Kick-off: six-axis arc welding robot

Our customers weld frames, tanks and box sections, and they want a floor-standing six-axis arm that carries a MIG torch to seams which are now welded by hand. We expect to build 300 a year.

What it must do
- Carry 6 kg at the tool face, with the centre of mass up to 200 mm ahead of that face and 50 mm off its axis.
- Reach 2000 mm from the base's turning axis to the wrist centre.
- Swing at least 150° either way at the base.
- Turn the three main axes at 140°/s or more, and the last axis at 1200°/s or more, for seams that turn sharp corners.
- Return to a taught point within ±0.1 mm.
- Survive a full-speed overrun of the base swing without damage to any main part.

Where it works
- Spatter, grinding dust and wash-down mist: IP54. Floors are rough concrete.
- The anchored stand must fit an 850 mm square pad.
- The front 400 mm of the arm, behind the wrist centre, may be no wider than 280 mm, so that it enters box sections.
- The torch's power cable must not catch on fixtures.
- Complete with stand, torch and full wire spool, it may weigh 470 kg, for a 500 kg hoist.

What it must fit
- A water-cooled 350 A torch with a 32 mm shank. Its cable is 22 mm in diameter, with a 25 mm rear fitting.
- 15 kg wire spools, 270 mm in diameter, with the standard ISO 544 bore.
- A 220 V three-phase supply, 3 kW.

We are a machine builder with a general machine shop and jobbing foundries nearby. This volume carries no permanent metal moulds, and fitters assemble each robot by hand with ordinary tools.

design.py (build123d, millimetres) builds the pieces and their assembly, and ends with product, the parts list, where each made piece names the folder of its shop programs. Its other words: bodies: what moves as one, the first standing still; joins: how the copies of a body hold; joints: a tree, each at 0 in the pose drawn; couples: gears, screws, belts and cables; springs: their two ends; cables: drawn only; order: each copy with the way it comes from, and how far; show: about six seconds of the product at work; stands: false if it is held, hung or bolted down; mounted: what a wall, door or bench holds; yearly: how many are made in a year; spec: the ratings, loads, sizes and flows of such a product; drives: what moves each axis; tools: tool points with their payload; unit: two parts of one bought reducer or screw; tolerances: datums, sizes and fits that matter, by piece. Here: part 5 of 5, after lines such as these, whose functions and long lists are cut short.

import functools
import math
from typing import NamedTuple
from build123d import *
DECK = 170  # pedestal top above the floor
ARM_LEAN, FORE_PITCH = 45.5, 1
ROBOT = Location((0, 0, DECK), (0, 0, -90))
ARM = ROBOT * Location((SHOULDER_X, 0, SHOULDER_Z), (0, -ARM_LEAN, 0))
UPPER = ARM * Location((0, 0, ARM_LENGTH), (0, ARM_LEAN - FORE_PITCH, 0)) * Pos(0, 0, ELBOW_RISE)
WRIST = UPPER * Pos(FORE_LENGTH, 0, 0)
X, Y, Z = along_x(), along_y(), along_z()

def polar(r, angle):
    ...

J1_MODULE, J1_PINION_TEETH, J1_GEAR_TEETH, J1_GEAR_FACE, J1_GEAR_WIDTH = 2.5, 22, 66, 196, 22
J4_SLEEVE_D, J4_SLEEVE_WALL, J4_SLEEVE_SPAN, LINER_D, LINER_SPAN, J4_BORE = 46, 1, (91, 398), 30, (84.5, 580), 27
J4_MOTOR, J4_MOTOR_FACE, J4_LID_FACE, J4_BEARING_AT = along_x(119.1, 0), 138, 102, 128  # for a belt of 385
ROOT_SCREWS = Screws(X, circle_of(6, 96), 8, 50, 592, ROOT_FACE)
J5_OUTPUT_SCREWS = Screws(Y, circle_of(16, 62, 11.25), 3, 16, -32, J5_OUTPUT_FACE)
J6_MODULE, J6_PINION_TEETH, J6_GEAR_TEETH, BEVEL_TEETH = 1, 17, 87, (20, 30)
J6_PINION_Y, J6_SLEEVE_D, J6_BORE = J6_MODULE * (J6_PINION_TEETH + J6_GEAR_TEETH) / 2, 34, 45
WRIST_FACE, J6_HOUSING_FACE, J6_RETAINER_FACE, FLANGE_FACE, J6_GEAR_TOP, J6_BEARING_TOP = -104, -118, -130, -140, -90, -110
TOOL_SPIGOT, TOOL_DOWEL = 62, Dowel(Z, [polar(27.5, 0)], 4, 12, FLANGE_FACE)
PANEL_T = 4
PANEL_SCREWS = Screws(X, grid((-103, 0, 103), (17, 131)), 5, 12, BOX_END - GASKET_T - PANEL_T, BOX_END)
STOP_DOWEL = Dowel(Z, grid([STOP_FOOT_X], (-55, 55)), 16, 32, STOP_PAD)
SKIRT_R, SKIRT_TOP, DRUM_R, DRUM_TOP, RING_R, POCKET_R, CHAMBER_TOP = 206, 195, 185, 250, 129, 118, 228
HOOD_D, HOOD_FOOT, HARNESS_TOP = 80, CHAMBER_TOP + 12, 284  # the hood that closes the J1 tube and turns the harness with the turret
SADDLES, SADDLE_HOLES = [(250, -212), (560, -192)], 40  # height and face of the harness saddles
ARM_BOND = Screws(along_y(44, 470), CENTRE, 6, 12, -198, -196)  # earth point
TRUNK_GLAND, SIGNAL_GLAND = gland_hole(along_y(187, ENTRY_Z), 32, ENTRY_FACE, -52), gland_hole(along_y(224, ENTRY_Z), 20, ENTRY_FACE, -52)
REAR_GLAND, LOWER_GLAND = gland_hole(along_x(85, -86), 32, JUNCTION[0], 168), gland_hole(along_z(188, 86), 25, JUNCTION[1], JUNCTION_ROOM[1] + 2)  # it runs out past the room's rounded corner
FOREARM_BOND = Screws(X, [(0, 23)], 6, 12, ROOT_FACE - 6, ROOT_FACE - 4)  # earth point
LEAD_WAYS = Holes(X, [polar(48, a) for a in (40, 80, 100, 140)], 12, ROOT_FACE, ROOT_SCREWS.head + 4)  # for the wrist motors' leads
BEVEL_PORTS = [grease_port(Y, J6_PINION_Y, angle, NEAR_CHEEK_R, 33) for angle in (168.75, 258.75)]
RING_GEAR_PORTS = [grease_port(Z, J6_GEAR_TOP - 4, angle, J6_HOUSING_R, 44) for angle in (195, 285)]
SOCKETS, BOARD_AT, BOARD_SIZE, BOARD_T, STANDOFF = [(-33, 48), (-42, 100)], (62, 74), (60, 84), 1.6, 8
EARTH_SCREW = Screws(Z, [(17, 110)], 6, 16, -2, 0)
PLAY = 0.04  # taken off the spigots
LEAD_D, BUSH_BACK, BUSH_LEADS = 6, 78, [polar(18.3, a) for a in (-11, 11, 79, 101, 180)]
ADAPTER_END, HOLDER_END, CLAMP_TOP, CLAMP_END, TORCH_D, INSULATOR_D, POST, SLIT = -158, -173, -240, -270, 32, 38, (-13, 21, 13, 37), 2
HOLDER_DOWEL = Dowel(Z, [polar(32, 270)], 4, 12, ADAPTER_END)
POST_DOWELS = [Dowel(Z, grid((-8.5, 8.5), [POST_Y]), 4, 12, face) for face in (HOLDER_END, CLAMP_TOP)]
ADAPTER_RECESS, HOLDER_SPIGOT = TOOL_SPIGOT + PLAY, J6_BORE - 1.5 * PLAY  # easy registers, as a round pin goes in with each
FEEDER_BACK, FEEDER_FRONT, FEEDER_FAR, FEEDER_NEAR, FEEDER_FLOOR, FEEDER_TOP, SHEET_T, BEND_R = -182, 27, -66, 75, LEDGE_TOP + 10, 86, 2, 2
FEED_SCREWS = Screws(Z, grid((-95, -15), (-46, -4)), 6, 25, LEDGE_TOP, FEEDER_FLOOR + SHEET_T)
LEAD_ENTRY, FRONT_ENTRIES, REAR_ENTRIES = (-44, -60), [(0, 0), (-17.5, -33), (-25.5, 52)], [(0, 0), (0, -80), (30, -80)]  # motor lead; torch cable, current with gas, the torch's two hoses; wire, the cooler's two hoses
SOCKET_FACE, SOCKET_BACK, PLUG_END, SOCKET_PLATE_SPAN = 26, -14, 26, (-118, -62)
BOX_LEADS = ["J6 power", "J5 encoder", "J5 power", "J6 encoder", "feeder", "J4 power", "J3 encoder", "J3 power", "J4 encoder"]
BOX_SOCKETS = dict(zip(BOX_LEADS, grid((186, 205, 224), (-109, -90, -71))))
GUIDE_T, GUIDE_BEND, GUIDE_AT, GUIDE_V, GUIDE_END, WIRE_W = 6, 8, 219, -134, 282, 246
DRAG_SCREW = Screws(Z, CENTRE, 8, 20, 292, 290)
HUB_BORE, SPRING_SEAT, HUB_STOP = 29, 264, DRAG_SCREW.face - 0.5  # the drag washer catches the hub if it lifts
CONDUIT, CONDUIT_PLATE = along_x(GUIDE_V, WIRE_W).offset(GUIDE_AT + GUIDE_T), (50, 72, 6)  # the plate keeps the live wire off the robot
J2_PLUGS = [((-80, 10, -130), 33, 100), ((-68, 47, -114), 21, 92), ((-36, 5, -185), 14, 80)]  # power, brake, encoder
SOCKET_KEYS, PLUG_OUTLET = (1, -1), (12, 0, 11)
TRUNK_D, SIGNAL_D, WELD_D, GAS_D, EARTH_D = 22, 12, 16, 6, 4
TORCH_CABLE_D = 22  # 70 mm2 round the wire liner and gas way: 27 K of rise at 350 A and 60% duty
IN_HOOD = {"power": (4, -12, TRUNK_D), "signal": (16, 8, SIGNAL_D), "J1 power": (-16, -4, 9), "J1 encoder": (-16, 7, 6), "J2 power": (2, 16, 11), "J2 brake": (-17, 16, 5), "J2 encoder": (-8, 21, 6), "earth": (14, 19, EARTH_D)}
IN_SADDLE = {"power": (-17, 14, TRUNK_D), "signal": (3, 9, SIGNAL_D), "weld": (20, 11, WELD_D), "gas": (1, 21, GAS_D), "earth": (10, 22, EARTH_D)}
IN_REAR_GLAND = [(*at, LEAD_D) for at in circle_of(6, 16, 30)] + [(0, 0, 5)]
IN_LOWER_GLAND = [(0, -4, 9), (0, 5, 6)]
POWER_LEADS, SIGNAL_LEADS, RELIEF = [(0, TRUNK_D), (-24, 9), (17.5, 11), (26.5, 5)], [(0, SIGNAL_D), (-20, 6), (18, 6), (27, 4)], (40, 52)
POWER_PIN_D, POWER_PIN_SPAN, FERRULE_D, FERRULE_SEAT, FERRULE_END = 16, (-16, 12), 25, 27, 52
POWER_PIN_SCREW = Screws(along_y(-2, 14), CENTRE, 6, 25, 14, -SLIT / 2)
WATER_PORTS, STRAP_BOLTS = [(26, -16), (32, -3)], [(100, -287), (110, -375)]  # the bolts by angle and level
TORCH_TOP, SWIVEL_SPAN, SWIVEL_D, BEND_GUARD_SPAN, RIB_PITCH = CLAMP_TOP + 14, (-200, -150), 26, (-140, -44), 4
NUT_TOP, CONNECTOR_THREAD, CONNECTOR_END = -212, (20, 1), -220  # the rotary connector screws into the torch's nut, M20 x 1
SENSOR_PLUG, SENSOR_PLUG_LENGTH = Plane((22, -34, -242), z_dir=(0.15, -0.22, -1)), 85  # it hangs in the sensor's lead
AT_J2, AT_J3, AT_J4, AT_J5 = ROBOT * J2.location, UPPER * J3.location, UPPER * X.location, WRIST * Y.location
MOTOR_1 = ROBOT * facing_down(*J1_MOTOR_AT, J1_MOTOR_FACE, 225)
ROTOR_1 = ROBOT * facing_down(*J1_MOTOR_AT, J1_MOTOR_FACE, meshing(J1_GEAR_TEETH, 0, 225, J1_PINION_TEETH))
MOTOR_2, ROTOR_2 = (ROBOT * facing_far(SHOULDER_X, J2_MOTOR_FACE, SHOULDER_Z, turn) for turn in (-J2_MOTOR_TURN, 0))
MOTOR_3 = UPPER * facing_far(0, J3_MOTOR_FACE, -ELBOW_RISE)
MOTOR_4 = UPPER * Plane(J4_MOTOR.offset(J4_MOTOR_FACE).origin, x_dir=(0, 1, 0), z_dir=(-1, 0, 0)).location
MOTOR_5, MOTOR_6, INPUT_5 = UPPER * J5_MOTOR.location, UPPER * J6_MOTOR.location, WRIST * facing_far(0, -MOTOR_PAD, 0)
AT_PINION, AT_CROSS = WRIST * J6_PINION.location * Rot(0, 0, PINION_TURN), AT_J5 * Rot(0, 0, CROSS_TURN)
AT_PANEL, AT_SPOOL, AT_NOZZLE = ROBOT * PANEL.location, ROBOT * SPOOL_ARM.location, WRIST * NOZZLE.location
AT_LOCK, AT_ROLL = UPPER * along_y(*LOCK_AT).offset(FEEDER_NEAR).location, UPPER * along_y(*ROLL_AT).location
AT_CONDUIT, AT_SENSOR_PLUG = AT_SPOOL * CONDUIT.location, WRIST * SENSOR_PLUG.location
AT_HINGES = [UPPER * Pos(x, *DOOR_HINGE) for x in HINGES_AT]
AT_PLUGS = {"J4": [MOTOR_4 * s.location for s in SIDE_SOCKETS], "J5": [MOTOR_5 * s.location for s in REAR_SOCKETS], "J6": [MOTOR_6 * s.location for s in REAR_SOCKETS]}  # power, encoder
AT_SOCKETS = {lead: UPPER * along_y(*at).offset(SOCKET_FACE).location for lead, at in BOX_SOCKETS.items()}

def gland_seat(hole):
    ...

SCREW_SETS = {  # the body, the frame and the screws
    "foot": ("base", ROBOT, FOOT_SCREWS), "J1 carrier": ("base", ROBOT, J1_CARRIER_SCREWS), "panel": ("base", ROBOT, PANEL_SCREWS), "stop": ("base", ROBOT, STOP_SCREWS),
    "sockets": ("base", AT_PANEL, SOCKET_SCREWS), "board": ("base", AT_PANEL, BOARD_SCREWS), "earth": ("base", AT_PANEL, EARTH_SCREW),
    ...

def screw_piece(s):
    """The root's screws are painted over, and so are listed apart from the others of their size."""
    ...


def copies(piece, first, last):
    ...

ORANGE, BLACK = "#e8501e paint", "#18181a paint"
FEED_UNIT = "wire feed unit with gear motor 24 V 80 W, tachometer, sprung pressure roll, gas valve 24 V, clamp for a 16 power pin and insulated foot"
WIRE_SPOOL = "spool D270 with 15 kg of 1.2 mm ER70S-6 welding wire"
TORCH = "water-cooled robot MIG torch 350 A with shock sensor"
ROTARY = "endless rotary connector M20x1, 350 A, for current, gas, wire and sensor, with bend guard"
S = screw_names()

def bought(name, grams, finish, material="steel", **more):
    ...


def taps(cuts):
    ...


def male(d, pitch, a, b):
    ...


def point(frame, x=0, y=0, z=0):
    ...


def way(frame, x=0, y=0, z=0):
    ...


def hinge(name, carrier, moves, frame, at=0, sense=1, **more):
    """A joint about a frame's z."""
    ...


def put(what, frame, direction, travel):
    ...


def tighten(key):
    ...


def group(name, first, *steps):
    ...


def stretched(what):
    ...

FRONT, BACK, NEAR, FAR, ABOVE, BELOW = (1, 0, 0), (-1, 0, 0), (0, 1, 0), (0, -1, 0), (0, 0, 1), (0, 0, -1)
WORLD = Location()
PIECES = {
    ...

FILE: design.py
    "Lock nut": bought("lock nut M18 x 1", 5, "zinc steel", threads=[{**male(18, 1, 0, 3), "male": False}]),
    "Lock cam": bought("cam 45 for a quarter-turn lock", 15, "zinc steel"),
    "Feed unit": bought(FEED_UNIT, 2600, "black plastic", threads=taps([FEED_SCREWS.tapped(), POWER_PIN_SCREW.tapped()])),
    "Feed roll": bought(FEED_UNIT, 180, "steel"),
    "Spool": bought(WIRE_SPOOL, 700, "#2a2a2c plastic", "PS"),
    "Wire coil": bought(WIRE_SPOOL, 15000, "copper"),
    "Power pin": bought("power pin 16 with insulated 25 ferrule, for a 350 A through-arm torch cable", 110, "brass", "brass"),
    "Torch swivel": bought(ROTARY, 210, "black plastic", "brass"),
    "Torch connector": bought(ROTARY, 90, "black plastic", "brass", threads=[male(*CONNECTOR_THREAD, NUT_TOP, CONNECTOR_END)]),
    "Torch nut": bought(TORCH, 110, "brass", "brass", threads=[male(*CONNECTOR_THREAD, NUT_TOP, CONNECTOR_END - 2) | {"male": False}]),
    "Torch body": bought(TORCH, 380, "brass", "brass"),
    "Shock sensor": bought(TORCH, 260, "aluminium", "aluminium"),
    "Torch collar": bought(TORCH, 25, "black plastic", "PA6"),
    "Water block": bought(TORCH, 290, "brass", "brass"),
    "Torch neck": bought(TORCH, 260, "black plastic", "copper"),
    "Nozzle seat": bought(TORCH, 55, "brass", "brass"),
    "Gas nozzle": bought(TORCH, 85, "chrome", "copper"),
    "Contact tip": bought(TORCH, 70, "copper", "copper"),
    "Anchor stud": {"bought": "ROD M12x50"},
    "Anchor washer": {"bought": "ISO7089 M12"},
    "Anchor nut": {"bought": "ISO4032 M12"},
    "Earth nut": {"bought": "ISO4032 M6"},
    "Conduit nut": {"bought": "ISO4035 M10"},
    "Harness clamp": bought("split cable entry plate for a 63 hole, eight ways, IP65, with strain relief", 48, "black rubber", "rubber NBR"),
    "Torch key": bought("glass-fibre dowel pin 5 s6 x 14", 0.5, "black plastic", "PPS-GF40"),
    "Grease plug": {"bought": "ISO4026 M10x10"},
    "Wrist grease plug": {"bought": "ISO4026 M6x6"},
    "Drain plug": {"bought": "ISO4026 M12x12"},
    "Set screw M5": {"bought": "ISO4026 M5x10"},
    "Pin 3x16": bought("coiled spring pin ISO 8750 3 x 16", 0.6, "blackened steel"),
    "Pin 4x12": {"bought": "ISO2338 4x12"},
    "Pin 6x16": bought("hardened diamond locating pin with shoulder, head 6 e7 x 8, shank 4 p6 x 8", 2, "steel"),
    "Pin 8x16": bought("hardened diamond locating pin with shoulder, head 8 e7 x 8, shank 6 p6 x 8", 3.5, "steel"),
    "Pin 8x20": {"bought": "ISO2338 8x20"},
    "Pin 10x20": bought("hardened diamond locating pin with shoulder, head 10 e7 x 10, shank 8 p6 x 10", 7.5, "steel"),
    "Pin 12x32": {"bought": "ISO2338 12x32"},
    "Diamond pin 12x32": bought("hardened diamond locating pin with shoulder, head 11.9 h7 x 16, shank 10 p6 x 16", 18, "steel"),
    "Pin 16x32": {"bought": "ISO2338 16x32"},
    "Lip seal 65x85": bought("radial shaft seal 65 x 85 x 10", 40, "black rubber", "rubber NBR"),
    "Lip seal 50x68": bought("radial shaft seal 50 x 68 x 8", 23, "black rubber", "rubber NBR"),
    "Lip seal 35x47": bought("radial shaft seal 35 x 47 x 7", 9, "black rubber", "rubber NBR"),
    "Lip seal 50x62": bought("radial shaft seal 50 x 62 x 5", 9, "black rubber", "rubber NBR"),
    "Lip seal 75x90": bought("radial shaft seal 75 x 90 x 8", 26, "black rubber", "rubber NBR"),
    "O-ring 214": {"bought": "ORING 210.8x2"},
    "O-ring 182": {"bought": "ORING 178.8x2"},
    "O-ring 130": {"bought": "ORING 126.8x2"},
    "O-ring 142": {"bought": "ORING 138.8x2"},
    "O-ring 90": {"bought": "ORING 86.8x2"},
    "O-ring 70": {"bought": "ORING 66.8x2"},
    "O-ring 110": {"bought": "ORING 106.8x2"},
    "O-ring 120": {"bought": "ORING 120x2"},
    "O-ring 100": {"bought": "ORING 100x2"},
    "O-ring 35": {"bought": "ORING 31.8x2"},
    "O-ring 20": {"bought": "ORING 20x2"},
    **{screw_piece(s): {"bought": f"ISO4762 M{s.m}x{s.length}", "finish": "zinc steel" if s.m < 6 or s.length > 50 else "blackened steel"} for _, _, s in SCREW_SETS.values()},
}
for s in (ROOT_SCREWS, J5_OUTPUT_SCREWS):  # painted over with the arm
    PIECES[screw_piece(s)]["finish"] = ORANGE
BOX_SOCKET_COPIES, BOX_PLUG_COPIES = ([*copies(f"Lead {kind}", 1, 8), f"J3 {kind}-1"] for kind in ("socket", "plug"))
BODIES = {
    "base": ["Deck-1", "Foot plate-1", "Foot plate-2", "Foot plate-3", "Foot plate-4", "Leg-1", "Leg-2", "Leg-3", "Leg-4", "Rail-1", "Rail-2", "Rail-3", "Rail-4", "Anchor stud-1",
        "Anchor stud-2", "Anchor stud-3", "Anchor stud-4", "Anchor washer-1", "Anchor washer-2", "Anchor washer-3", "Anchor washer-4", "Anchor nut-1", "Anchor nut-2", "Anchor nut-3",
        "Anchor nut-4", "Pin 12x32-1", "Diamond pin 12x32-1", "Base-1", "Drain plug-1", "J1 carrier-1", "O-ring 100-1", "J1 cable tube-1", "J1 grommet-1", "J1 grommet-2", "Pin 8x16-1",
        "Stop arm-1", "Pin 16x32-1", "Pin 16x32-2", "J1 buffer-1", "J1 buffer-2",
        "Connector panel-1", "Power socket-1", "Signal socket-1", "Earth lug-1", "Earth lug-2", "Earth nut-1", "Panel gasket-1", "Standoff-1", "Standoff-2", "Standoff-3", "Standoff-4", "Battery board-1"],
    "turret": ["Turret-1", "J1 case-1", "O-ring 214-1", "Lip seal 65x85-1", "Stop pin-1", "Motor 1.5 kW-1", "O-ring 110-1", "Grease plug-1", "Grease plug-2", "Grease plug-6", "Earth lug-3",
        "Harness hood-1", "Harness clamp-1", "Tower lid-1", "J2 case-1", "O-ring 182-1", "J2 motor plate-1", "O-ring 120-1", "Lip seal 50x68-1", "Motor 3 kW-1", "Spool arm-1", "Pin 4x12-7", "Spool guard-1",
        "Spool spindle-1", "Drag disc-1", "Drag spring-1", "Drag washer-1", "Wire guide-1", "Conduit plate-1", "Conduit nut-1", "Conduit fitting-1"],
    "J1 input": ["J1 input-1", "J1 gear-1"],
    "J1 rotor": ["Rotor 1.5 kW-1", "J1 pinion-1", "Pinion washer-1"],
    "J2 rotor": ["Rotor 3 kW-1", "J2 input-1"],
    "lower arm": ["Lower arm-1", "J2 output-1", "O-ring 20-1", "O-ring 182-2", "Pin 10x20-1", "J3 output-1", "O-ring 20-2", "O-ring 130-1", "Pin 8x16-2", "Grease plug-3", "Grease plug-4",
        "Saddle-1", "Saddle-2", "Saddle liner-1", "Saddle liner-2", "Earth lug-4"],
    "elbow": ["Elbow-1", "Earth lug-5", "Grease plug-5", "J3 case-1", "O-ring 130-2", "Lip seal 35x47-1", "Motor 1.5 kW-2", "O-ring 110-2", "J4 case-1", "O-ring 142-1", "6812 outer-1",
        "Nut plate-1", "Power plug-1", "Encoder plug-1", "Trunk gland-1", "Signal gland-1", "Rear gland-1", "Lower gland-1",
        "Motor 400 W-1", "Brake 400 W-1", "J4 belt-1", "Sleeve bush-1", "J4 belt lid-1", "Junction gasket-1", "Junction lid-1", "Socket plate-1", *BOX_SOCKET_COPIES, *BOX_PLUG_COPIES,
        "Feeder shelf-1", "Feeder case-1", "Feeder front-1", "Feeder back-1", "Feeder grommet-1", "Conduit grommet-1", "Hose grommet-1", "Hose grommet-2", "Torch grommet-1",
        "Water grommet-1", "End seal-1", "End seal-2", "Hinge seal-1", "Sill seal-1",
        "Supply grommet-1", "Hose clip-1", "Feed unit-1", "Power pin-1", "Hinge leaf-1", "Hinge leaf-2"],
    "J3 rotor": ["Rotor 1.5 kW-2", "J3 input-1"],
    "J4 input": ["J4 input-1", "J4 drive tube-1", "6812 inner-1"],
    "J4 rotor": ["Rotor 400 W-1", "Motor pulley-1", "Pulley flange-1"],
    "feed roll": ["Feed roll-1"],
    "door": ["Hinge flap-1", "Hinge flap-2", "Feeder door-1", "Feeder window-1", "Lock body-1", "Lock nut-1"],
    "lock": ["Lock barrel-1", "Lock cam-1"],
    "forearm": ["J4 output-1", "Neck-1", "J4 sleeve-1", "Forearm-1", "Torch liner-1", "Earth lug-6", *copies("Lead bush", 1, 4), "Pin 6x16-1", "Blanking plug-1", "Blanking plug-2", "J5 case-1",
        "O-ring 90-1", "Motor 200 W-1", "Brake 200 W-1", "Motor plate-1", "J5 belt-1", "Motor 200 W-2", "Brake 200 W-2", "Motor plate-2", "J6 belt-1", "J6 cartridge-1", "O-ring 35-1", "Cartridge shim-1",
        "Power plug-2", "Power plug-3", "Encoder plug-2", "Encoder plug-3", "6807 inner-1", "6900 outer-1", "6900 outer-2", "Cover gasket-1", "Cover gasket-2", "Near cover-1", "Far cover-1"],
    "J5 input": ["J5 input-1", "Motor pulley-2", "Pulley flange-2"],
    "J5 rotor": ["Rotor 200 W-1", "Motor pulley-3", "Pulley flange-3"],
    "J6 rotor": ["Rotor 200 W-2", "Motor pulley-4", "Pulley flange-4"],
    "wrist": ["6807 outer-1", "Wrist body-1", "J5 output-1", "O-ring 70-1", "Pinion sleeve-1", "Set screw M5-1", "Set screw M5-2", "6900 outer-3", "6900 outer-4", "Lip seal 50x62-1", "J6 housing-1",
        "J6 bearing outer-1", "J6 retainer-1", "Lip seal 75x90-1", *copies("Wrist grease plug", 1, 4), *copies("Sealing plug", 1, 32)],
    "J6 cross shaft": ["6900 inner-1", "6900 inner-2", "Cross shaft-1", "Bevel pinion-1", "J6 pulley-1", "Pin 3x16-1", "Pin 3x16-2"],
    "J6 pinion": ["6900 inner-3", "6900 inner-4", "J6 pinion shaft-1", "Bevel wheel-1", "Pin 3x16-3"],
    "flange": ["J6 bearing inner-1", "Tool flange-1", "J6 ring gear-1", *copies("Pin 4x12", 1, 6), "Torch key-1", "Torch adapter-1", "Holder plate-1", "Holder post-1", "Torch clamp-1", "Torch insulator-1",
        "Torch connector-1", "Torch nut-1", "Torch body-1", "Shock sensor-1", "Torch collar-1", "Water block-1", "Torch neck-1", "Nozzle seat-1", "Gas nozzle-1", "Contact tip-1"],
    "swivel": ["Torch swivel-1"],
    "spool": ["Spool hub-1", "Thrust washer-1", "Pin 8x20-1", "Spool-1", "Wire coil-1", "Hub cap-1"],
}
for key, (body, _, _) in SCREW_SETS.items():
    BODIES[body] += S[key]

WELDS = [[f"Leg-{k}", other, "weld"] for k in range(1, 5) for other in ("Deck-1", f"Foot plate-{k}", f"Rail-{k}", f"Rail-{(k - 2) % 4 + 1}")]  # MAG fillets
WELDS += [[f"Rail-{k}", "Deck-1", "weld"] for k in range(1, 5)] + [["Feeder case-1", other, "weld"] for other in ("Feeder front-1", "Feeder back-1", "Hinge leaf-1", "Hinge leaf-2")]  # TIG on the box
WELDS += [["Feeder door-1", other, "weld"] for other in ("Hinge flap-1", "Hinge flap-2")]

PRESSED = [
    ("J1 cable tube-1", "Base-1"), ("Pin 8x16-1", "Base-1"), ("Pin 10x20-1", "Lower arm-1"), ("Pin 8x16-2", "Lower arm-1"), ("Pin 6x16-1", "Neck-1"), ("Pin 4x12-1", "Tool flange-1"), ("Pin 8x20-1", "Spool hub-1"),
    ("Lip seal 65x85-1", "Turret-1"), ("Lip seal 50x68-1", "J2 motor plate-1"), ("Lip seal 35x47-1", "Elbow-1"), ("Lip seal 50x62-1", "Wrist body-1"), ("Lip seal 75x90-1", "J6 retainer-1"),
    ("6812 inner-1", "J4 drive tube-1"), ("6812 outer-1", "Elbow-1"), ("6807 outer-1", "Wrist body-1"), ("Torch liner-1", "Forearm-1"), ("Torch key-1", "Torch clamp-1"),
    ("Stop pin-1", "Turret-1"), *[(copy, "Base-1") for copy in copies("Pin 16x32", 1, 2)], *[(copy, "Stop arm-1") for copy in copies("J1 buffer", 1, 2)], ("Harness hood-1", "Turret-1"), ("Harness clamp-1", "Harness hood-1"),
    ("Pin 12x32-1", "Deck-1"), ("Diamond pin 12x32-1", "Deck-1"), ("Pin 4x12-7", "Spool arm-1"), ("Pin 4x12-2", "Holder plate-1"), *[(copy, "Holder post-1") for copy in copies("Pin 4x12", 3, 6)],
    *[(f"{kind} plug-{k}", motor) for kind in ("Power", "Encoder") for k, motor in enumerate(("Brake 400 W-1", "Brake 200 W-1", "Brake 200 W-2"), 1)],
    *zip(BOX_PLUG_COPIES, BOX_SOCKET_COPIES), ("Pin 3x16-1", "Cross shaft-1"), ("Pin 3x16-2", "Cross shaft-1"), ("Pin 3x16-3", "J6 pinion shaft-1"),
    ("J6 ring gear-1", "Tool flange-1"), *[(f"6900 inner-{k}", "Cross shaft-1" if k < 3 else "J6 pinion shaft-1") for k in range(1, 5)],
    *[(copy, "J1 cable tube-1") for copy in copies("J1 grommet", 1, 2)], ("Torch grommet-1", "Feeder front-1"), ("Supply grommet-1", "Feeder front-1"), ("Water grommet-1", "Feeder front-1"), ("Feeder grommet-1", "Feeder front-1"),
    ("Conduit grommet-1", "Feeder back-1"), *[(copy, "Feeder back-1") for copy in copies("Hose grommet", 1, 2)],
    *[(copy, "Connector panel-1") for copy in copies("Standoff", 1, 4)], *[(copy, "Forearm-1") for copy in copies("Blanking plug", 1, 2) + copies("Lead bush", 1, 4)],
    *[(copy, "Wrist body-1") for copy in copies("Sealing plug", 1, 32)]]


def pulley_on(k, frame, key):
    return [put(f"Motor pulley-{k}", frame, ABOVE, 26), put(f"Pulley flange-{k}", frame, ABOVE, 5), tighten(key)]


def wrist_motor(k, frame):
    return group(f"J{k + 4} motor", [f"Motor 200 W-{k}", f"Brake 200 W-{k}", f"Rotor 200 W-{k}"], put(f"Motor plate-{k}", frame, ABOVE, 30), tighten(f"J{k + 4} motor"), *pulley_on(k + 2, frame, f"J{k + 4} pulley"))


def bearing(size, k, frame, direction, travel):
    return put([f"{size} inner-{k}", f"{size} outer-{k}"], frame, direction, travel)


def plugs(k, travel):
    """Both plugs of the motor of J4, J5 or J6."""
    return put([f"Power plug-{k - 3}", f"Encoder plug-{k - 3}"], AT_PLUGS[f"J{k}"][0], ABOVE, travel)


ORDER = [
    group("pedestal", "Deck-1", put(copies("Leg", 1, 4), WORLD, BELOW, 20), put(["Rail-1", "Rail-3"], WORLD, BELOW, 160), put(["Rail-2", "Rail-4"], WORLD, BELOW, 160), put(copies("Foot plate", 1, 4), WORLD, BELOW, 20)),
    {"put": copies("Anchor stud", 1, 4)}, put("@pedestal", WORLD, ABOVE, 60), put(copies("Anchor washer", 1, 4), WORLD, ABOVE, 40), put(copies("Anchor nut", 1, 4), WORLD, ABOVE, 40),
    put(["Pin 12x32-1", "Diamond pin 12x32-1"], WORLD, ABOVE, 20),
    group("J1 reducer", ["J1 carrier-1", "J1 case-1", "J1 input-1"], stretched("O-ring 214-1"), put("O-ring 100-1", ROBOT, BELOW, 5), put("J1 gear-1", ROBOT, ABOVE, 10), tighten("J1 gear")),
    group("turret", "Turret-1", put("Harness hood-1", ROBOT, BELOW, 125), put("Lip seal 65x85-1", ROBOT, BELOW, 90), put("@J1 reducer", ROBOT, BELOW, 70), tighten("J1 case"), put("Stop pin-1", ROBOT, BELOW, 30)),
    group("panel", "Connector panel-1", put(copies("Standoff", 1, 4), AT_PANEL, BELOW, 10), put(["Power socket-1", "Signal socket-1"], AT_PANEL, BELOW, 58), tighten("sockets"),
          put("Earth lug-1", AT_PANEL, BELOW, 5), tighten("earth"), put("Earth lug-2", AT_PANEL, ABOVE, 12), put("Earth nut-1", AT_PANEL, ABOVE, 12), put("Battery board-1", AT_PANEL, ABOVE, 10), tighten("board")),
    group("body", "Base-1", put("J1 cable tube-1", ROBOT, ABOVE, 80), put("Pin 8x16-1", ROBOT, ABOVE, 65), put("J1 grommet-2", ROBOT, ABOVE, 14),
          put(copies("Pin 16x32", 1, 2), ROBOT, ABOVE, 20), put("Stop arm-1", ROBOT, ABOVE, 20), tighten("stop"), put("J1 buffer-1", ROBOT, NEAR, 12), put("J1 buffer-2", ROBOT, FAR, 12),
          put("@turret", ROBOT, ABOVE, 155), tighten("J1 carrier"), put("J1 grommet-1", ROBOT, BELOW, 20), put("Panel gasket-1", ROBOT, BACK, 10), put("@panel", ROBOT, BACK, 58), tighten("panel")),
    put("@body", ROBOT, ABOVE, 20), tighten("foot"),
    group("J1 motor", ["Motor 1.5 kW-1", "Rotor 1.5 kW-1"], stretched("O-ring 110-1"), put("J1 pinion-1", ROTOR_1, ABOVE, 45), put("Pinion washer-1", ROTOR_1, ABOVE, 10), tighten("J1 pinion")),
    put("@J1 motor", ROBOT, ABOVE, 65), tighten("J1 motor"), put("Drain plug-1", ROBOT, FAR, 16), put("Grease plug-1", ROBOT, NEAR, 14), put("Grease plug-2", ROBOT, BACK, 12), put("Grease plug-6", ROBOT, ABOVE, 12),
    put("Tower lid-1", ROBOT, ABOVE, 10), tighten("tower"), put("Harness clamp-1", ROBOT, ABOVE, 20), put("Earth lug-3", ROBOT, ABOVE, 10), tighten("bond"),
    group("J2 reducer", ["J2 case-1", "J2 output-1", "J2 input-1"], stretched("O-ring 182-1"), stretched("O-ring 182-2"), put("O-ring 20-1", ROBOT, FAR, 5)), put("@J2 reducer", ROBOT, FAR, 70), tighten("J2 case"),
    group("J2 plate", "J2 motor plate-1", put("Lip seal 50x68-1", ROBOT, NEAR, 15), stretched("O-ring 120-1")), put("@J2 plate", ROBOT, NEAR, 70), tighten("J2 plate"),
    put(["Motor 3 kW-1", "Rotor 3 kW-1"], ROBOT, NEAR, 220), tighten("J2 motor"), put(S["J2 input"], ROBOT, FAR, 85),
    group("arm", "Lower arm-1", put(["Pin 10x20-1", "Pin 8x16-2"], ARM, NEAR, 40)), put("@arm", ARM, FAR, 30), tighten("J2 output"),
    group("J3 reducer", ["J3 case-1", "J3 output-1", "J3 input-1"], stretched("O-ring 130-1"), stretched("O-ring 130-2"), put("O-ring 20-2", ROBOT, FAR, 5)),
    group("J3 motor", ["Motor 1.5 kW-2", "Rotor 1.5 kW-2"], stretched("O-ring 110-2")),
    group("J4 reducer", ["J4 case-1", "J4 output-1", "J4 input-1"], stretched("O-ring 142-1"), put("J4 drive tube-1", UPPER, BACK, 15), tighten("J4 input")),
    group("sockets", "Socket plate-1", put(BOX_SOCKET_COPIES, UPPER, NEAR, 16)),
    group("elbow", "Elbow-1", put("Lip seal 35x47-1", UPPER, NEAR, 20), put("@J3 reducer", UPPER, FAR, 75), tighten("J3 case"), put("@J3 motor", UPPER, NEAR, 55), tighten("J3 motor"), put(S["J3 input"], UPPER, FAR, 85),
          put("@J4 reducer", UPPER, FRONT, 245), tighten("J4 case"), bearing(6812, 1, UPPER, BACK, 40), put("Nut plate-1", UPPER, BACK, 30),
          put(["Motor 400 W-1", "Brake 400 W-1", "Rotor 400 W-1"], UPPER, FRONT, 32), tighten("J4 motor"), put("Motor pulley-1", MOTOR_4, ABOVE, 35), put("J4 belt-1", MOTOR_4, ABOVE, 20),
          put("Pulley flange-1", MOTOR_4, ABOVE, 10), tighten("J4 pulley"), put("J4 belt lid-1", UPPER, BACK, 10), tighten("J4 lid"),
          put("Earth lug-5", UPPER, FAR, 10), tighten("elbow bond"), put(["Trunk gland-1", "Signal gland-1"], UPPER, FAR, 12),
          put("Rear gland-1", UPPER, BACK, 12), put("Lower gland-1", UPPER, BELOW, 12), put("@sockets", UPPER, NEAR, 105), put(S["socket plate"], UPPER, NEAR, 70)),
    put("@elbow", UPPER, NEAR, 25), tighten("J3 output"), put(copies("Grease plug", 3, 4), ARM, FAR, 12), put("Grease plug-5", UPPER, BACK, 12),
    group("neck", "Neck-1", put("J4 sleeve-1", UPPER, BACK, 40), put("Pin 6x16-1", UPPER, FRONT, 12)), put("@neck", UPPER, FRONT, 285), put(S["J4 output"], UPPER, FRONT, 200),
    group("forearm", "Forearm-1", put(copies("Lead bush", 1, 4), UPPER, BACK, 20), put("Earth lug-6", UPPER, BACK, 10), tighten("forearm bond"), put("Torch liner-1", UPPER, BACK, 30)),
    put("@forearm", UPPER, FRONT, 480), tighten("root"), put(copies("Blanking plug", 1, 2), UPPER, FRONT, 12), put("Sleeve bush-1", UPPER, BACK, 18), tighten("bush"),
    # Each 6900 is pressed by its inner ring, with the shaft's other end on the anvil.
    group("J6 pinion", "J6 pinion shaft-1", bearing(6900, 3, WRIST, ABOVE, 80), put("Pinion sleeve-1", WRIST, ABOVE, 100), bearing(6900, 4, WRIST, ABOVE, 22), put("Bevel wheel-1", WRIST, ABOVE, 22), put("Pin 3x16-3", AT_PINION, FRONT, 20)),
    group("J6 output", "J6 housing-1", bearing("J6 bearing", 1, WRIST, BELOW, 10), put("Tool flange-1", WRIST, BELOW, 48), put("J6 ring gear-1", WRIST, ABOVE, 40), tighten("J6 gear"), put("Pin 4x12-1", WRIST, BELOW, 10)),
    group("J6 retainer", "J6 retainer-1", put("Lip seal 75x90-1", WRIST, BELOW, 10)),
    group("wrist", "Wrist body-1", put("Lip seal 50x62-1", WRIST, BELOW, 30), bearing(6807, 1, WRIST, NEAR, 10),
          *[put(f"Wrist grease plug-{k}", WRIST * port.axis.location, ABOVE, 8) for k, port in enumerate(BEVEL_PORTS + RING_GEAR_PORTS, 1)]), put("@wrist", WRIST, FRONT, 125),
    group("J5 reducer", ["J5 case-1", "J5 output-1", "J5 input-1"], stretched("O-ring 90-1"), stretched("O-ring 70-1")), put("@J5 reducer", WRIST, FAR, 65), tighten("J5 case"), put(S["J5 output"], WRIST, NEAR, 155),
    put(copies("Sealing plug", 1, 16), WRIST, NEAR, 35), put(copies("Sealing plug", 17, 32), WRIST, FAR, 8),
    put("@J6 pinion", WRIST, BELOW, 100), put("@J6 output", WRIST, BELOW, 35), put(copies("Set screw M5", 1, 2), WRIST, NEAR, 14), tighten("J6 lobe"), put("@J6 retainer", WRIST, BELOW, 30), tighten("J6 housing"),
    group("cross shaft", "Cross shaft-1", bearing(6900, 1, WRIST, FAR, 20), put("Bevel pinion-1", WRIST, FAR, 15), put("Pin 3x16-1", AT_CROSS, FRONT, 20)),
    group("cartridge", "J6 cartridge-1", stretched("O-ring 35-1"), put("@cross shaft", WRIST, FAR, 48), bearing(6900, 2, WRIST, NEAR, 30), put("Cartridge shim-1", WRIST, FAR, 30)),
    put("@cartridge", WRIST, NEAR, 45), tighten("cartridge"), put("J6 pulley-1", WRIST, NEAR, 25), put("Pin 3x16-2", AT_CROSS, FRONT, 20),
    wrist_motor(1, MOTOR_5), put("@J5 motor", MOTOR_5, ABOVE, 150), tighten("J5 plate"), plugs(5, 60), *pulley_on(2, INPUT_5, "J5 input"),
    wrist_motor(2, MOTOR_6), put("@J6 motor", MOTOR_6, ABOVE, 150), tighten("J6 plate"), plugs(6, 60), stretched("J5 belt-1"), stretched("J6 belt-1"),
    put("Cover gasket-1", UPPER, NEAR, 20), put("Near cover-1", UPPER, NEAR, 20), tighten("near cover"), put("Cover gasket-2", UPPER, FAR, 20), put("Far cover-1", UPPER, FAR, 20), tighten("far cover"),
    put(copies("Saddle liner", 1, 2), ARM, FAR, 10), put(copies("Saddle", 1, 2), ARM, FAR, 32), tighten("lower saddle"), tighten("upper saddle"), put("Earth lug-4", ARM, FAR, 10), tighten("arm bond"),
    put(BOX_PLUG_COPIES, UPPER, NEAR, 85), put("Junction gasket-1", UPPER, NEAR, 10), put("Junction lid-1", UPPER, NEAR, 10), tighten("junction"), plugs(4, 8),
    group("door", "Feeder door-1", put("Feeder window-1", UPPER, FAR, 10), put(["Lock body-1", "Lock barrel-1"], UPPER, NEAR, 12), put("Lock nut-1", UPPER, FAR, 10), put("Lock cam-1", UPPER, FAR, 5), tighten("lock")),
    group("feeder box", "Feeder case-1", put("Feeder front-1", UPPER, FRONT, 10), put("Feeder back-1", UPPER, BACK, 10)),
    group("feeder", "Feeder shelf-1", put("@feeder box", UPPER, ABOVE, 10), {"put": ["Feed unit-1", "Feed roll-1"], "path": [way(UPPER, z=22), way(UPPER, y=160)]}, tighten("feeder"), tighten("power pin"),
          put(copies("End seal", 1, 2), UPPER, NEAR, 80), put("Hinge seal-1", UPPER, NEAR, 80), put("Sill seal-1", UPPER, NEAR, 10), put("@door", UPPER, ABOVE, 190),
          put(["Hinge leaf-1", "Hinge flap-1"], UPPER, ABOVE, 10), put(["Hinge leaf-2", "Hinge flap-2"], UPPER, ABOVE, 10),
          put(["Torch grommet-1", "Supply grommet-1", "Water grommet-1", "Feeder grommet-1"], UPPER, FRONT, 6), put(["Conduit grommet-1", *copies("Hose grommet", 1, 2)], UPPER, BACK, 6)),
    put("@feeder", UPPER, BACK, 80), tighten("shelf"), put("Hose clip-1", UPPER, ABOVE, 10), tighten("hose clip"),
    {"put": ["Power pin-1"], "path": [way(UPPER, x=660), way(UPPER, z=-90)]},  # from between the tines through the arm's bore; its screw is then drawn up through the open door
    put("Torch adapter-1", WRIST, BELOW, 10), tighten("tool"),
    group("holder", "Holder post-1", put(copies("Pin 4x12", 3, 4), WRIST, ABOVE, 8), put(copies("Pin 4x12", 5, 6), WRIST, BELOW, 8), put("Holder plate-1", WRIST, ABOVE, 10), tighten("post top"), put("Pin 4x12-2", WRIST, ABOVE, 8)),
    put("@holder", WRIST, BELOW, 12), tighten("holder"), tighten("holder side"),
    group("clamp", "Torch clamp-1", put("Torch key-1", WRIST, BACK, 16), put("Torch insulator-1", WRIST, ABOVE, 42)), put("@clamp", WRIST, BELOW, 12), tighten("post end"),
    put(["Torch body-1", "Shock sensor-1", "Torch collar-1", "Water block-1", "Torch neck-1", "Nozzle seat-1", "Gas nozzle-1", "Contact tip-1"], WRIST, BELOW, 55),
    put("Torch nut-1", WRIST, ABOVE, 300), tighten("pinch"), put(["Torch connector-1", "Torch swivel-1"], WRIST, ABOVE, 300),
    group("spool arm", "Spool arm-1", put("Pin 4x12-7", AT_SPOOL, ABOVE, 8), put("Wire guide-1", AT_SPOOL, BELOW, 10), tighten("guide"), put("Conduit plate-1", AT_SPOOL, FRONT, 10), tighten("conduit"), put("Conduit fitting-1", AT_SPOOL, FRONT, 36), put("Conduit nut-1", AT_SPOOL, BACK, 28)),
    put("@spool arm", AT_SPOOL, ABOVE, 10), tighten("spool arm"), put("Spool guard-1", AT_SPOOL, ABOVE, 120), put("Spool spindle-1", AT_SPOOL, ABOVE, 120), tighten("spindle"), put("Drag disc-1", AT_SPOOL, ABOVE, 110),
    group("hub", "Spool hub-1", put("Pin 8x20-1", AT_SPOOL, ABOVE, 10)), put("@hub", AT_SPOOL, ABOVE, 110), put("Thrust washer-1", AT_SPOOL, ABOVE, 54), put("Drag spring-1", AT_SPOOL, ABOVE, 54), put("Drag washer-1", AT_SPOOL, ABOVE, 26), tighten("drag"),
    put(["Spool-1", "Wire coil-1"], AT_SPOOL, ABOVE, 120), put("Hub cap-1", AT_SPOOL, ABOVE, 18),
]


def cable(d, finish, *runs):
    """A cable along corner points, each run of them (body, frame, points...) carried by one link. Corners are rounded as widely as they allow."""
    bodies, corners = zip(*[(body, Vector(point(frame, *p))) for body, frame, *points in runs for p in points])
    legs = [b - a for a, b in zip(corners, corners[1:])]
    turns = [0] + [math.tan(math.radians(a.get_angle(b)) / 2) + 1e-6 for a, b in zip(legs, legs[1:])] + [0]
    radii = [leg.length / (a + b + 1e-6) for leg, a, b in zip(legs, turns, turns[1:])]
    stations = [(bodies[0], corners[0], legs[0])]
    for k in range(1, len(legs)):
        reach = turns[k] * min(radii[k - 1], radii[k])
        stations += [(bodies[k], corners[k] - legs[k - 1].normalized() * reach, legs[k - 1]), (bodies[k], corners[k] + legs[k].normalized() * reach, legs[k])]
    stations.append((bodies[-1], corners[-1], legs[-1]))
    apart = [s for s, following in zip(stations, stations[1:]) if (s[1] - following[1]).length > 2] + stations[-1:]
    return {"d": d, "finish": finish, "through": [[body, [round(v, 2) for v in at], [round(v, 4) for v in heading.normalized()]] for body, at, heading in apart]}


# The slack that J1 twists: each lead lies in a loop round the base's lower room, and is free for 1000 or more from its socket to the hood, 170 degrees a metre at most.
# For each: y and z in the cable way, the loop's radius and level, the angle at which it turns in, and the level of its bend under the tube
J1_LOOPS = {"power": (7, 52, 158, 13, 59, 56), "signal": (-32, 60, 161, 60, 68, 56), "J1 power": (-24, 41, 169, 41, 75, 41), "J1 encoder": (-26, 73, 160, 72, 87, 44),
            "J2 power": (34, 65, 142, 46, 73, 50), "J2 brake": (40, 49, 168, 51, 75, 52), "J2 encoder": (46, 70, 139, 69, 75, 59), "earth": (46, 68, 129, 68, 75, 68)}
BUNDLED = 0.8  # in the tube the leads lie closer together than in the entry plate


def j1_loop(name, y, z):
    """From a place in the rear box, round the loop and up into the J1 tube."""
    way_y, way_z, r, at, turn_in, under = J1_LOOPS[name]
    in_tube = [BUNDLED * v for v in IN_HOOD[name][:2]]
    return "base", ROBOT, (-300, y, z), (-170, way_y, way_z), *[(*polar(r, a), at) for a in (240, 300, 0, turn_in)], (*in_tube, under), (*in_tube, 150)


def up_through_j1(k, lead, name, top, *on):
    """From the back of a socket, through its strain relief, the loop and the tube, and out of the hood to the level top."""
    u, v = SOCKETS[k][0] + (POWER_LEADS, SIGNAL_LEADS)[k][lead][0], SOCKETS[k][1]
    return ("base", ROBOT, (PANEL_SCREWS.head + 18, u, v), (PANEL_SCREWS.head + RELIEF[1] + 3, u, v)), j1_loop(name, u, v), ("turret", ROBOT, *clamped(name, top), *on)


def clamped(name, top):
    """Through the entry plate in the hood."""
    return [(*IN_HOOD[name][:2], z) for z in (HARNESS_TOP - 16, HARNESS_TOP, top)]


def in_saddle(name, k):
    (x, off, _), (z, face) = IN_SADDLE[name], SADDLES[k]
    return [(x, face - off, z + end) for end in (-50, -15, 15, 50)]


def along_arm(name):
    return in_saddle(name, 0) + in_saddle(name, 1)


def in_gland(hole, at, inside, outside):
    """Straight out of the junction box, between two distances from a gland's seat."""
    return "elbow", gland_seat(hole), (*at[:2], -inside), (*at[:2], -8), (*at[:2], 28), (*at[:2], outside)


# In the junction box. Each lead's gland and its way in it, and its two corners: how far over its plug, and from the gland's seat
FROM_PLUGS = {"J3 power": (LOWER_GLAND, IN_LOWER_GLAND[0], 17, 30), "J3 encoder": (LOWER_GLAND, IN_LOWER_GLAND[1], 13, 34), "feeder": (REAR_GLAND, IN_REAR_GLAND[6], 8, 15),
              "J4 power": (REAR_GLAND, IN_REAR_GLAND[5], 14, 17), "J4 encoder": (REAR_GLAND, IN_REAR_GLAND[0], 16, 15),
              "J5 power": (REAR_GLAND, IN_REAR_GLAND[4], 12, 21), "J5 encoder": (REAR_GLAND, IN_REAR_GLAND[3], 4, 23),
              "J6 power": (REAR_GLAND, IN_REAR_GLAND[1], 16, 21), "J6 encoder": (REAR_GLAND, IN_REAR_GLAND[2], 14, 19)}
# Each lead's diameter, its place in its trunk's sleeve, and the y of the two corners by which it fans out to its socket
TO_SOCKETS = {"J3 power": (9, 2, -6, -28, -6), "J4 power": (6, 6, 2, -40, -18), "J5 power": (6, -6, 5, -26, 3), "J6 power": (6, -5, -3, -23, 6), "feeder": (5, 2, 8, -19, 4),
              "J3 encoder": (4, -2, -3, -46, 10), "J4 encoder": (4, 2, -2, -14, -2), "J5 encoder": (4, -3, 2, -37, -27), "J6 encoder": (4, 1, 3, -35, 4)}
SLEEVE_END = -48


def from_box(lead, outside):
    """From its plug in the junction box, and out through its gland."""
    hole, at, over, inside = FROM_PLUGS[lead]
    return ("elbow", AT_SOCKETS[lead], (0, 0, PLUG_END), (0, 0, PLUG_END + over)), in_gland(hole, at, inside, outside)


def into_box(hole, outside):
    """A trunk's end, gripped by its gland."""
    body, frame, *points = in_gland(hole, (0, 0), SLEEVE_END - hole.sink[1], outside)
    return body, frame, *points[::-1]


def fanned_out(lead):
    """From the end of its trunk's sleeve to the back of its socket."""
    (d, u, v, first, second), (x, z) = TO_SOCKETS[lead], BOX_SOCKETS[lead]
    trunk = (SIGNAL_GLAND if "encoder" in lead else TRUNK_GLAND).axis.origin
    return cable(d, SHEATH, ("elbow", UPPER, *[(trunk.X + u, y, trunk.Z + v) for y in (SLEEVE_END, first)], (x, second, z), (x, SOCKET_FACE + SOCKET_BACK, z)))


def into_plug(body, place, outside):
    x, y, z = PLUG_OUTLET
    return body, place, (x + outside, y, z), (x, y, z)


def through_j4(k, behind):
    """Through the bush and along the sleeve, where it twists round the liner; the loop behind the bush gives it length."""
    y, z = BUSH_LEADS[k]
    return ("elbow", UPPER, (behind, y, z), (BUSH_BACK, y, z), (J4_LID_FACE, y, z)), ("forearm", UPPER, (J4_SLEEVE_SPAN[1], y, z), (440, y, z))


def to_motor_box(k, *on):
    return "forearm", UPPER, *[(x, *LEAD_WAYS.at[k]) for x in (505, 535, 598)], *on


def from_welder(aside):
    """From the floor, round the outside of the shoulder."""
    return (("base", ROBOT, (-620, -450 - aside, FLOOR), (-220, -440 - aside, FLOOR), (-150, -330 - aside, 140)), ("turret", ROBOT, (48, -270 - aside, 348), (219, -277 - aside, 352)),
            ("lower arm", ROBOT, (349, -242 - aside, 403), (221, -259 - aside, 536)))


def from_j2_plug(k):
    (x, y, z), _, length = J2_PLUGS[k]
    return "turret", MOTOR_2, (x - length - 45, y, z), (x - length, y, z)


def at_strap_bolt(k):
    angle, z = STRAP_BOLTS[k]
    return *polar(22, angle), z


# Supply, all from the controller's cabinet, which also holds the six servo drives and the stop circuit that cuts them:
#   220 V three-phase PWM, by the power socket: J1 and J3 7.5 A each (22.5 A at peak) on its 40 A pins, J3 also on its 23 A plug; J2 13.8 A (41.4 A) on doubled 40 A pins;
#     J4 2.8 A (8.4 A), J5 and J6 1.6 A each (4.8 A) on nine of its 16 A pins and on 10 A plugs.
#   24 V 5 A, by the power socket: the six brakes on its 10 A pins, one relay output each, and the feeder's motor and gas valve on four 16 A pins, from the welder's driver.
#   5 V 1 A and RS-485, by the signal socket: the six encoders, each to its drive by a screened lead of its own; the battery board keeps them alive with 3.6 V.
#   24 V input, by the signal socket, the feeder's lead, the torch cable and the swivel's slip rings: the shock sensor, in the stop circuit.
#   Welding current, 350 A from the welder: by 70 mm2 to the feeder, and the torch cable to the tip. It returns from the work, by the welder's own lead.
# Each drive guards its motor against overload, and each motor lead has an earth core. Base, turret, lower arm, elbow and forearm are bonded in a chain.
# J1 and J2 have leads of their own; J3 to J6 and the feeder are fed by the two trunks, through nine coded plugs in the junction box.
# The trunks are braided sleeves over loose leads. All leads that pass J1 are robot cable, rated for 180 degrees of twist a metre.
# The four motor leads and the earth bond that pass J4 are high-torsion robot cable, rated for 360 degrees a metre.
SHEATH, EARTH, FLOOR, (EARTH_U, EARTH_V) = "black rubber", "#7a9a30 plastic", 8 - DECK, EARTH_SCREW.at[0]
ARM_LUG = (31, ARM_BOND.head - 1, 457)
CABLES = [
    cable(TRUNK_D, SHEATH, *up_through_j1(0, 0, "power", 354, (21, -216, 346), (205, -257, 372)), ("lower arm", ROBOT, (321, -269, 409), (228, -279, 500)),  # power trunk
          ("lower arm", ARM, *along_arm("power"), (-22, -214, 699)), ("elbow", UPPER, (163, -341, -178)), into_box(TRUNK_GLAND, 173)),
    cable(SIGNAL_D, SHEATH, *up_through_j1(1, 0, "signal", 376, (30, -196, 367), (214, -236, 362)), ("lower arm", ROBOT, (334, -249, 418), (234, -261, 501)),  # signal trunk
          ("lower arm", ARM, *along_arm("signal"), (-19, -181, 688)), ("elbow", UPPER, (172, -332, -187)), into_box(SIGNAL_GLAND, 175)),
    cable(9, SHEATH, *up_through_j1(0, 1, "J1 power", 352, (-70, 6, 352), (-170, 2, 352), (-225, -120, 335)), ("turret", MOTOR_1, (150, 0, -72), (97, 0, -72))),  # J1 power and brake
    cable(6, SHEATH, *up_through_j1(1, 1, "J1 encoder", 395, (-160, -5, 400)), ("turret", MOTOR_1, (125, 0, -153), (76, 0, -153))),
    cable(11, SHEATH, *up_through_j1(0, 2, "J2 power", 322, (-75, 60, 362)), from_j2_plug(0)),
    cable(5, SHEATH, *up_through_j1(0, 3, "J2 brake", 335, (-85, 45, 420)), from_j2_plug(1)),
    cable(6, SHEATH, *up_through_j1(1, 2, "J2 encoder", 306, (-70, 55, 350), (-150, 110, 375), (-85, 128, 430)), from_j2_plug(2)),
    cable(9, SHEATH, *from_box("J3 power", 60), ("elbow", MOTOR_3, (150, 0, -72), (97, 0, -72))),  # J3 power and brake
    cable(6, SHEATH, *from_box("J3 encoder", 35), ("elbow", MOTOR_3, (153, 12, -112), (100, 0, -153), (76, 0, -153))),  # J3 encoder
    cable(LEAD_D, SHEATH, *from_box("J4 power", 52), ("elbow", UPPER, (104, 130, -62), (160, 127, -50)), into_plug("elbow", AT_PLUGS["J4"][0], 20)),  # J4 power and brake
    cable(LEAD_D, SHEATH, *from_box("J4 encoder", 52), ("elbow", UPPER, (104, 131, -86), (264, 127, -80)), into_plug("elbow", AT_PLUGS["J4"][1], 21)),  # J4 encoder
    cable(LEAD_D, SHEATH, *from_box("J5 power", 100), ("elbow", UPPER, (56, 61, 5)), *through_j4(1, 55), to_motor_box(1, (622, 12, 47), (640, 56, 50)), into_plug("forearm", AT_PLUGS["J5"][0], 8)),  # J5 power and brake
    cable(LEAD_D, SHEATH, *from_box("J5 encoder", 91), ("elbow", UPPER, (47, 40, 13)), *through_j4(2, 43), to_motor_box(2, (630, -5, 52), (648, 56, 66)), into_plug("forearm", AT_PLUGS["J5"][1], 8)),  # J5 encoder
    cable(LEAD_D, SHEATH, *from_box("J6 encoder", 108), ("elbow", UPPER, (59, 60, -14)), *through_j4(0, 58), to_motor_box(0, (628, 37, 28), (661, 59, 29), (725.5, 59, 27)), into_plug("forearm", AT_PLUGS["J6"][1], 22.7)),  # J6 encoder
    cable(LEAD_D, SHEATH, *from_box("J6 power", 118), ("elbow", UPPER, (40, 55, 38)), *through_j4(3, 39), to_motor_box(3, (633, -33, 37), (643, 63, 36), (725.5, 64, 36)), into_plug("forearm", AT_PLUGS["J6"][0], 22.7)),  # J6 power and brake
    cable(5, SHEATH, *from_box("feeder", 95), ("elbow", UPPER, (63, *LEAD_ENTRY), (34, *LEAD_ENTRY), (10, *LEAD_ENTRY))),  # feed motor, gas valve and shock sensor
    cable(4, SHEATH, ("base", AT_PANEL, (BOARD_AT[0], BOARD_AT[1] - 33, STANDOFF + BOARD_T + 7), (BOARD_AT[0], BOARD_AT[1] - 33, 78), *[(SOCKETS[1][0] + SIGNAL_LEADS[3][0], SOCKETS[1][1], w) for w in (78, RELIEF[1] + 3, 18)])),  # encoder battery
    cable(5, EARTH, ("base", AT_PANEL, (EARTH_U, EARTH_V - 18, -3), (EARTH_U + 2, EARTH_V - 32, -6), (50, 66, -9), (50, 20, -9)), ("base", ROBOT, (-410, 50, FLOOR), (-410, -100, FLOOR))),  # earth
    cable(EARTH_D, EARTH, ("base", AT_PANEL, (EARTH_U, EARTH_V - 18, PANEL_T + 1), (EARTH_U, 74, PANEL_T + 8)),  # earth bond across J1
          j1_loop("earth", 27, 76), ("turret", ROBOT, *clamped("earth", 300), (-30, 70, 296), (-80, 80, 256), (-80, 52, DRUM_TOP + 2))),
    cable(EARTH_D, EARTH, ("turret", ROBOT, (-80, 52, DRUM_TOP + 2), (-78, 74, 290), (26, 40, 394), (25, -194, 386), (205, -240, 381)), ("lower arm", ROBOT, (322, -237, 432), (238, -247, 514)),  # across J2
          ("lower arm", ARM, *in_saddle("earth", 0), (30, -238, 380), (36, -202, 430), ARM_LUG)),
    cable(EARTH_D, EARTH, ("lower arm", ARM, ARM_LUG, (38, -226, 478), *in_saddle("earth", 1), (5, -239, 697)), ("elbow", UPPER, (145, -257, -125), (97, -208, -50), (92, -104, -72), (112, -101, -72))),  # across J3
    cable(EARTH_D, EARTH, ("elbow", UPPER, (112, -101, -72), (58, -100, -66)), *through_j4(4, 56), ("forearm", UPPER, (515, -14, 15), (FOREARM_BOND.head, -14, 15))),  # across J4
    cable(WELD_D, SHEATH, *from_welder(0), ("lower arm", ARM, *along_arm("weld"), (27, -199, 687)),  # welding current
          ("elbow", UPPER, (176, -193, -171), (160, -135, -70), (82, -112, -33), (80, -17.5, -29), (32, -17.5, -29), (12, -17.5, -29))),
    cable(GAS_D, SHEATH, *from_welder(13), ("lower arm", ARM, *along_arm("gas"), (7, -228, 687)),  # shielding gas
          ("elbow", UPPER, (161, -204, -170), (150, -140, -84), (78, -112, -46), (76, -17.5, -42), (32, -17.5, -42), (12, -17.5, -42))),
    # The torch cable (current, gas and wire), from its power pin to the swivel. It bows between the tines, so that it is longer than the straight wrist needs.
    cable(TORCH_CABLE_D, SHEATH, ("elbow", UPPER, (FERRULE_SEAT, 0, 0), (BUSH_BACK, 0, 0)), ("forearm", UPPER, (590, 0, 0), (630, 0, 0), (727, 66, -6), (836, -38, -6), (910, 0, 6)),
          ("wrist", WRIST, (0, 0, 95), (0, 0, -100)), ("swivel", WRIST, (0, 0, BEND_GUARD_SPAN[0]))),
    cable(4, SHEATH, ("flange", WRIST, (10, -13, -196), (19, -26, -206)), ("flange", AT_SENSOR_PLUG, *[(0, 0, z) for z in (0, SENSOR_PLUG_LENGTH, SENSOR_PLUG_LENGTH + 26)]),  # shock sensor
          ("flange", WRIST, (22, -26, -350), (15, -17, -322))),
    cable(12, SHEATH, ("flange", AT_SENSOR_PLUG, (0, 0, 0), (0, 0, SENSOR_PLUG_LENGTH))),  # the sleeve over that lead's plug
    cable(12, "#6a6e74 plastic", ("flange", WRIST, at_strap_bolt(0), (17, 44, -295), (31, 48, -363), at_strap_bolt(1))),  # current strap round the sensor
    # Water, out and back. The loop on the far side of the neck is the reserve that J4 and J6 wind up.
    *[cable(8, SHEATH, ("elbow", UPPER, (12, y - 16, 52), (62, y - 16, 52), (80, y - 30, 104), (205, y - 30, 97), (265, y - 30, 97), (340 + y, y - 36, 97)),
            ("forearm", UPPER, (380 + y, y - 265, 25), (520 - y, y - 265, 25), (560 - y, y - 70, 100), (670, y - 48, 130), (790, y - 36, 118), (930, y - 10, 87)),
            ("wrist", WRIST, (15, y + 8, 68), (2, y + 17, 12), (128, y + 20, -98), (90, y, -195)), ("flange", WRIST, (x, y, -325), (x, y, -358))) for x, y in WATER_PORTS],
    *[cable(8, "clear", ("elbow", UPPER, (FEEDER_BACK + 8, y, -80), (FEEDER_BACK - 6, y, -80), (FEEDER_BACK - 70, y, -80)), ("turret", ROBOT, (-740 + y, y + 30, 850), (-560, y + 40, 450)), ("base", ROBOT, (-520, y + 120, FLOOR), (-600, y + 260, FLOOR)))
      for y in (0, 30)],  # water from the cooler and back
    cable(9, SHEATH, ("turret", AT_CONDUIT, (0, 0, CONDUIT_PLATE[2] + 60), (0, 0, 140)), ("turret", ROBOT, (-1390, 105, 600), (-1580, -60, 660)),  # wire conduit, long enough for the arm's whole range
          ("elbow", UPPER, (-590, 0, -245), (-445, 0, 0), (FEEDER_BACK + 4, 0, 0))),
    cable(1.2, "copper", ("turret", AT_SPOOL, (5, -125.5, WIRE_W), (GUIDE_AT - 50, GUIDE_V, WIRE_W), (GUIDE_AT - 13, GUIDE_V, WIRE_W))),  # welding wire
    cable(1.2, "copper", ("flange", AT_NOZZLE, (0, 0, 150), (0, 0, 164))),  # its end, out of the contact tip
    *[fanned_out(lead) for lead in BOX_LEADS],
]
J3_POSE = FORE_PITCH - ARM_LEAN
# The torch holder and the J1 stop are exchanged without fitting, on round pins: their holes and spigots lie in a close zone
PIN_ZONE, SPIGOT_ZONE = 0.02, 0.022  # reamed, and turned

def pinned(dowel, side):
    return [{"at": [*at, dowel.face + 3 * side], "size": "H7", "position": PIN_ZONE} for at in dowel.at]


def centred(d, z):
    return [{"at": [0, 0, z], "d": d, "position": SPIGOT_ZONE}]


CLOSE_PLACES = {
    "Base": pinned(STOP_DOWEL, -1),
    "Stop arm": pinned(STOP_DOWEL._replace(face=0), 1),
    "Tool flange": centred(TOOL_SPIGOT - PLAY / 2, FLANGE_FACE + 3) + pinned(TOOL_DOWEL, 1),
    "Torch adapter": centred(ADAPTER_RECESS, FLANGE_FACE + 3) + pinned(TOOL_DOWEL, -1) + centred(J6_BORE, ADAPTER_END + 3) + pinned(HOLDER_DOWEL, 1),
    "Holder plate": centred(HOLDER_SPIGOT, ADAPTER_END + 2) + pinned(HOLDER_DOWEL, -1) + pinned(POST_DOWELS[0], 1),
    "Holder post": pinned(POST_DOWELS[0], -1) + pinned(POST_DOWELS[1], 1),
    "Torch clamp": pinned(POST_DOWELS[1], -1),
}
product = {
    "name": "Six-axis arc welding robot, 6 kg, 2000 mm reach",
    "yearly": 300,
    "pieces": PIECES,
    "bodies": BODIES,
    "tolerances": {piece: {"features": features} for piece, features in CLOSE_PLACES.items()},
    "joins": WELDS + [[*pair, "press"] for pair in PRESSED] + [[copy, "Socket plate-1", "snap"] for copy in BOX_SOCKET_COPIES]
             + [[f"6900 outer-{k}", "J6 cartridge-1" if k < 3 else "Pinion sleeve-1", "glue"] for k in range(1, 5)] + [["J4 sleeve-1", "Neck-1", "glue"], ["Feeder window-1", "Feeder door-1", "glue"],
             ["End seal-1", "Feeder front-1", "glue"], ["End seal-2", "Feeder back-1", "glue"], ["Hinge seal-1", "Feeder case-1", "glue"], ["Sill seal-1", "Feeder case-1", "glue"],
             ["Torch clamp-1", "Torch insulator-1", "clamp"], ["Torch insulator-1", "Torch body-1", "clamp"], ["Feed unit-1", "Power pin-1", "clamp"]],
    "joints": [
        hinge("J1", "base", "turret", ROBOT, 150, range=[-170, 170]),
        # Ranges count from the arm upright, the forearm square to it and the wrist straight; the controller keeps the torch off the robot and its stand.
        hinge("J2", "turret", "lower arm", AT_J2, -125, -1, range=[-155 - ARM_LEAN, 85 - ARM_LEAN]),
        hinge("J3", "lower arm", "elbow", AT_J3, -108, -1, range=[-82 - J3_POSE, 130 - J3_POSE]),
        hinge("J4", "elbow", "forearm", AT_J4, 347, range=[-170, 170]),
        hinge("J5", "forearm", "wrist", AT_J5, 0, -1, range=[-140 + 90, 118 + 90]),
        hinge("J6", "wrist", "flange", WRIST, -114, range=[-360, 360]),  # while the torch's water hoses are fitted, the controller keeps J4 and J6 together within 210 degrees
        hinge("swivel", "flange", "swivel", WRIST, -175, holds_by="load"),
        hinge("J1 input", "turret", "J1 input", ROBOT, 180), hinge("J1 rotor", "turret", "J1 rotor", ROTOR_1, 0, -1),
        hinge("J2 rotor", "turret", "J2 rotor", ROTOR_2), hinge("J3 rotor", "elbow", "J3 rotor", MOTOR_3),
        hinge("J4 input", "elbow", "J4 input", AT_J4, 320), hinge("J4 rotor", "elbow", "J4 rotor", MOTOR_4, 0, -1),
        hinge("J5 input", "forearm", "J5 input", INPUT_5), hinge("J5 rotor", "forearm", "J5 rotor", MOTOR_5),
        hinge("J6 pinion", "wrist", "J6 pinion", AT_PINION, -56), hinge("J6 rotor", "forearm", "J6 rotor", MOTOR_6),
        hinge("J6 cross shaft", "wrist", "J6 cross shaft", AT_CROSS, 84),  # its bearings sit in the forearm, on the J5 axis; its angle is counted from the wrist
        hinge("wire feed", "elbow", "feed roll", AT_ROLL, -20),
        hinge("spool", "turret", "spool", AT_SPOOL, 230, holds_by=["Drag disc-1", "Spool hub-1"]),
        hinge("lock", "door", "lock", AT_LOCK, range=[0, 90], holds_by=["Lock body-1", "Lock barrel-1"]),
        hinge("door", "elbow", "door", AT_HINGES[0] * X.location, range=[0, 175], after={"lock": 90}, holds_by="hand"),
    ],
    "couples": [
        {"follows": "J1 input", "drive": "J1", "ratio": 36.75, "between": ["J1 input-1", "J1 carrier-1"], "unit": True},
        {"follows": "J1 rotor", "drive": "J1 input", "ratio": -J1_GEAR_TEETH / J1_PINION_TEETH, "between": ["J1 pinion-1", "J1 gear-1"]},
        {"follows": "J2 rotor", "drive": "J2", "ratio": 102.17, "between": ["J2 input-1", "J2 output-1"], "unit": True},
        {"follows": "J3 rotor", "drive": "J3", "ratio": -81, "between": ["J3 input-1", "J3 output-1"], "unit": True},
        {"follows": "J4 input", "drive": "J4", "ratio": 50, "between": ["J4 input-1", "J4 output-1"], "unit": True},
        {"follows": "J4 rotor", "drive": "J4 input", "between": ["Motor pulley-1", "J4 drive tube-1"], "belt": "J4 belt-1"},
        {"follows": "J5 input", "drive": "J5", "ratio": 80, "between": ["J5 input-1", "J5 output-1"], "unit": True},
        {"follows": "J5 rotor", "drive": "J5 input", "between": ["Motor pulley-3", "Motor pulley-2"], "belt": "J5 belt-1"},
        {"follows": "J6 pinion", "drive": "J6", "ratio": -J6_GEAR_TEETH / J6_PINION_TEETH, "between": ["J6 pinion shaft-1", "J6 ring gear-1"]},
        {"follows": "J6 cross shaft", "drive": "J6 pinion", "ratio": BEVEL_TEETH[1] / BEVEL_TEETH[0], "between": ["Bevel pinion-1", "Bevel wheel-1"]},
        {"follows": "J6 rotor", "drive": "J6 cross shaft", "between": ["Motor pulley-4", "J6 pulley-1"], "belt": "J6 belt-1"},  # the rotor also follows J5, 2.2 to 1
    ],
    "drives": [  # motor torque x ratio x efficiency, or the reducer's rating where that is less
        {"joint": "J1", "by": ["Motor 1.5 kW-1", "Rotor 1.5 kW-1"], "rated": 630, "peak": 1890, "speed": 162, "brake": True},
        {"joint": "J2", "by": ["Motor 3 kW-1", "Rotor 3 kW-1"], "rated": 1150, "peak": 3060, "speed": 162, "brake": True},
        {"joint": "J3", "by": ["Motor 1.5 kW-2", "Rotor 1.5 kW-2"], "rated": 410, "peak": 1020, "speed": 198, "brake": True},
        {"joint": "J4", "by": ["Motor 400 W-1", "Rotor 400 W-1"], "rated": 66, "peak": 200, "speed": 370, "brake": True},
        {"joint": "J5", "by": ["Motor 200 W-1", "Rotor 200 W-1"], "rated": 34, "peak": 74, "speed": 294, "brake": True},
        {"joint": "J6", "by": ["Motor 200 W-2", "Rotor 200 W-2"], "rated": 9.5, "peak": 28, "speed": 1333, "brake": True, "with": "J5"},
        {"joint": "wire feed", "by": ["Feed unit-1", "Feed roll-1"], "rated": 3, "peak": 6, "speed": 1050},
    ],
    "springs": [{"copy": "Drag spring-1", "from": ["turret", point(AT_SPOOL, z=DRAG_SCREW.face)], "to": ["spool", point(AT_SPOOL, z=SPRING_SEAT)]}],
    "cables": CABLES,
    "tools": [{"on": "Tool flange-1", "at": point(WRIST, z=FLANGE_FACE), "payload_kg": 6}],
    "order": ORDER,
    "show": [
        {"move": {"J1": 35, "J2": -55, "J3": 25, "J4": 20, "J5": 25, "J6": 60, "swivel": -40}, "seconds": 1.5},  # to the start of the seam
        {"move": {"J1": -35, "J4": -20, "J6": -60, "swivel": 40, "wire feed": 1080, "spool": 170}, "seconds": 2.5, "steady": True},
        {"move": {"J2": -20, "J3": 40, "J4": 90, "J5": 130, "J6": 120, "swivel": -30}, "seconds": 1.2},  # lift and turn the torch
        {"move": {"J1": 0, "J2": 0, "J3": 0, "J4": 0, "J5": 0, "J6": 0, "swivel": 0}, "seconds": 1.3},
    ],
    "stands": False,
    "mounted": copies("Foot plate", 1, 4) + copies("Anchor stud", 1, 4),
    "spec": {"grams": 420000, "volts": 220, "watts": 3000, "ip": 54},
}
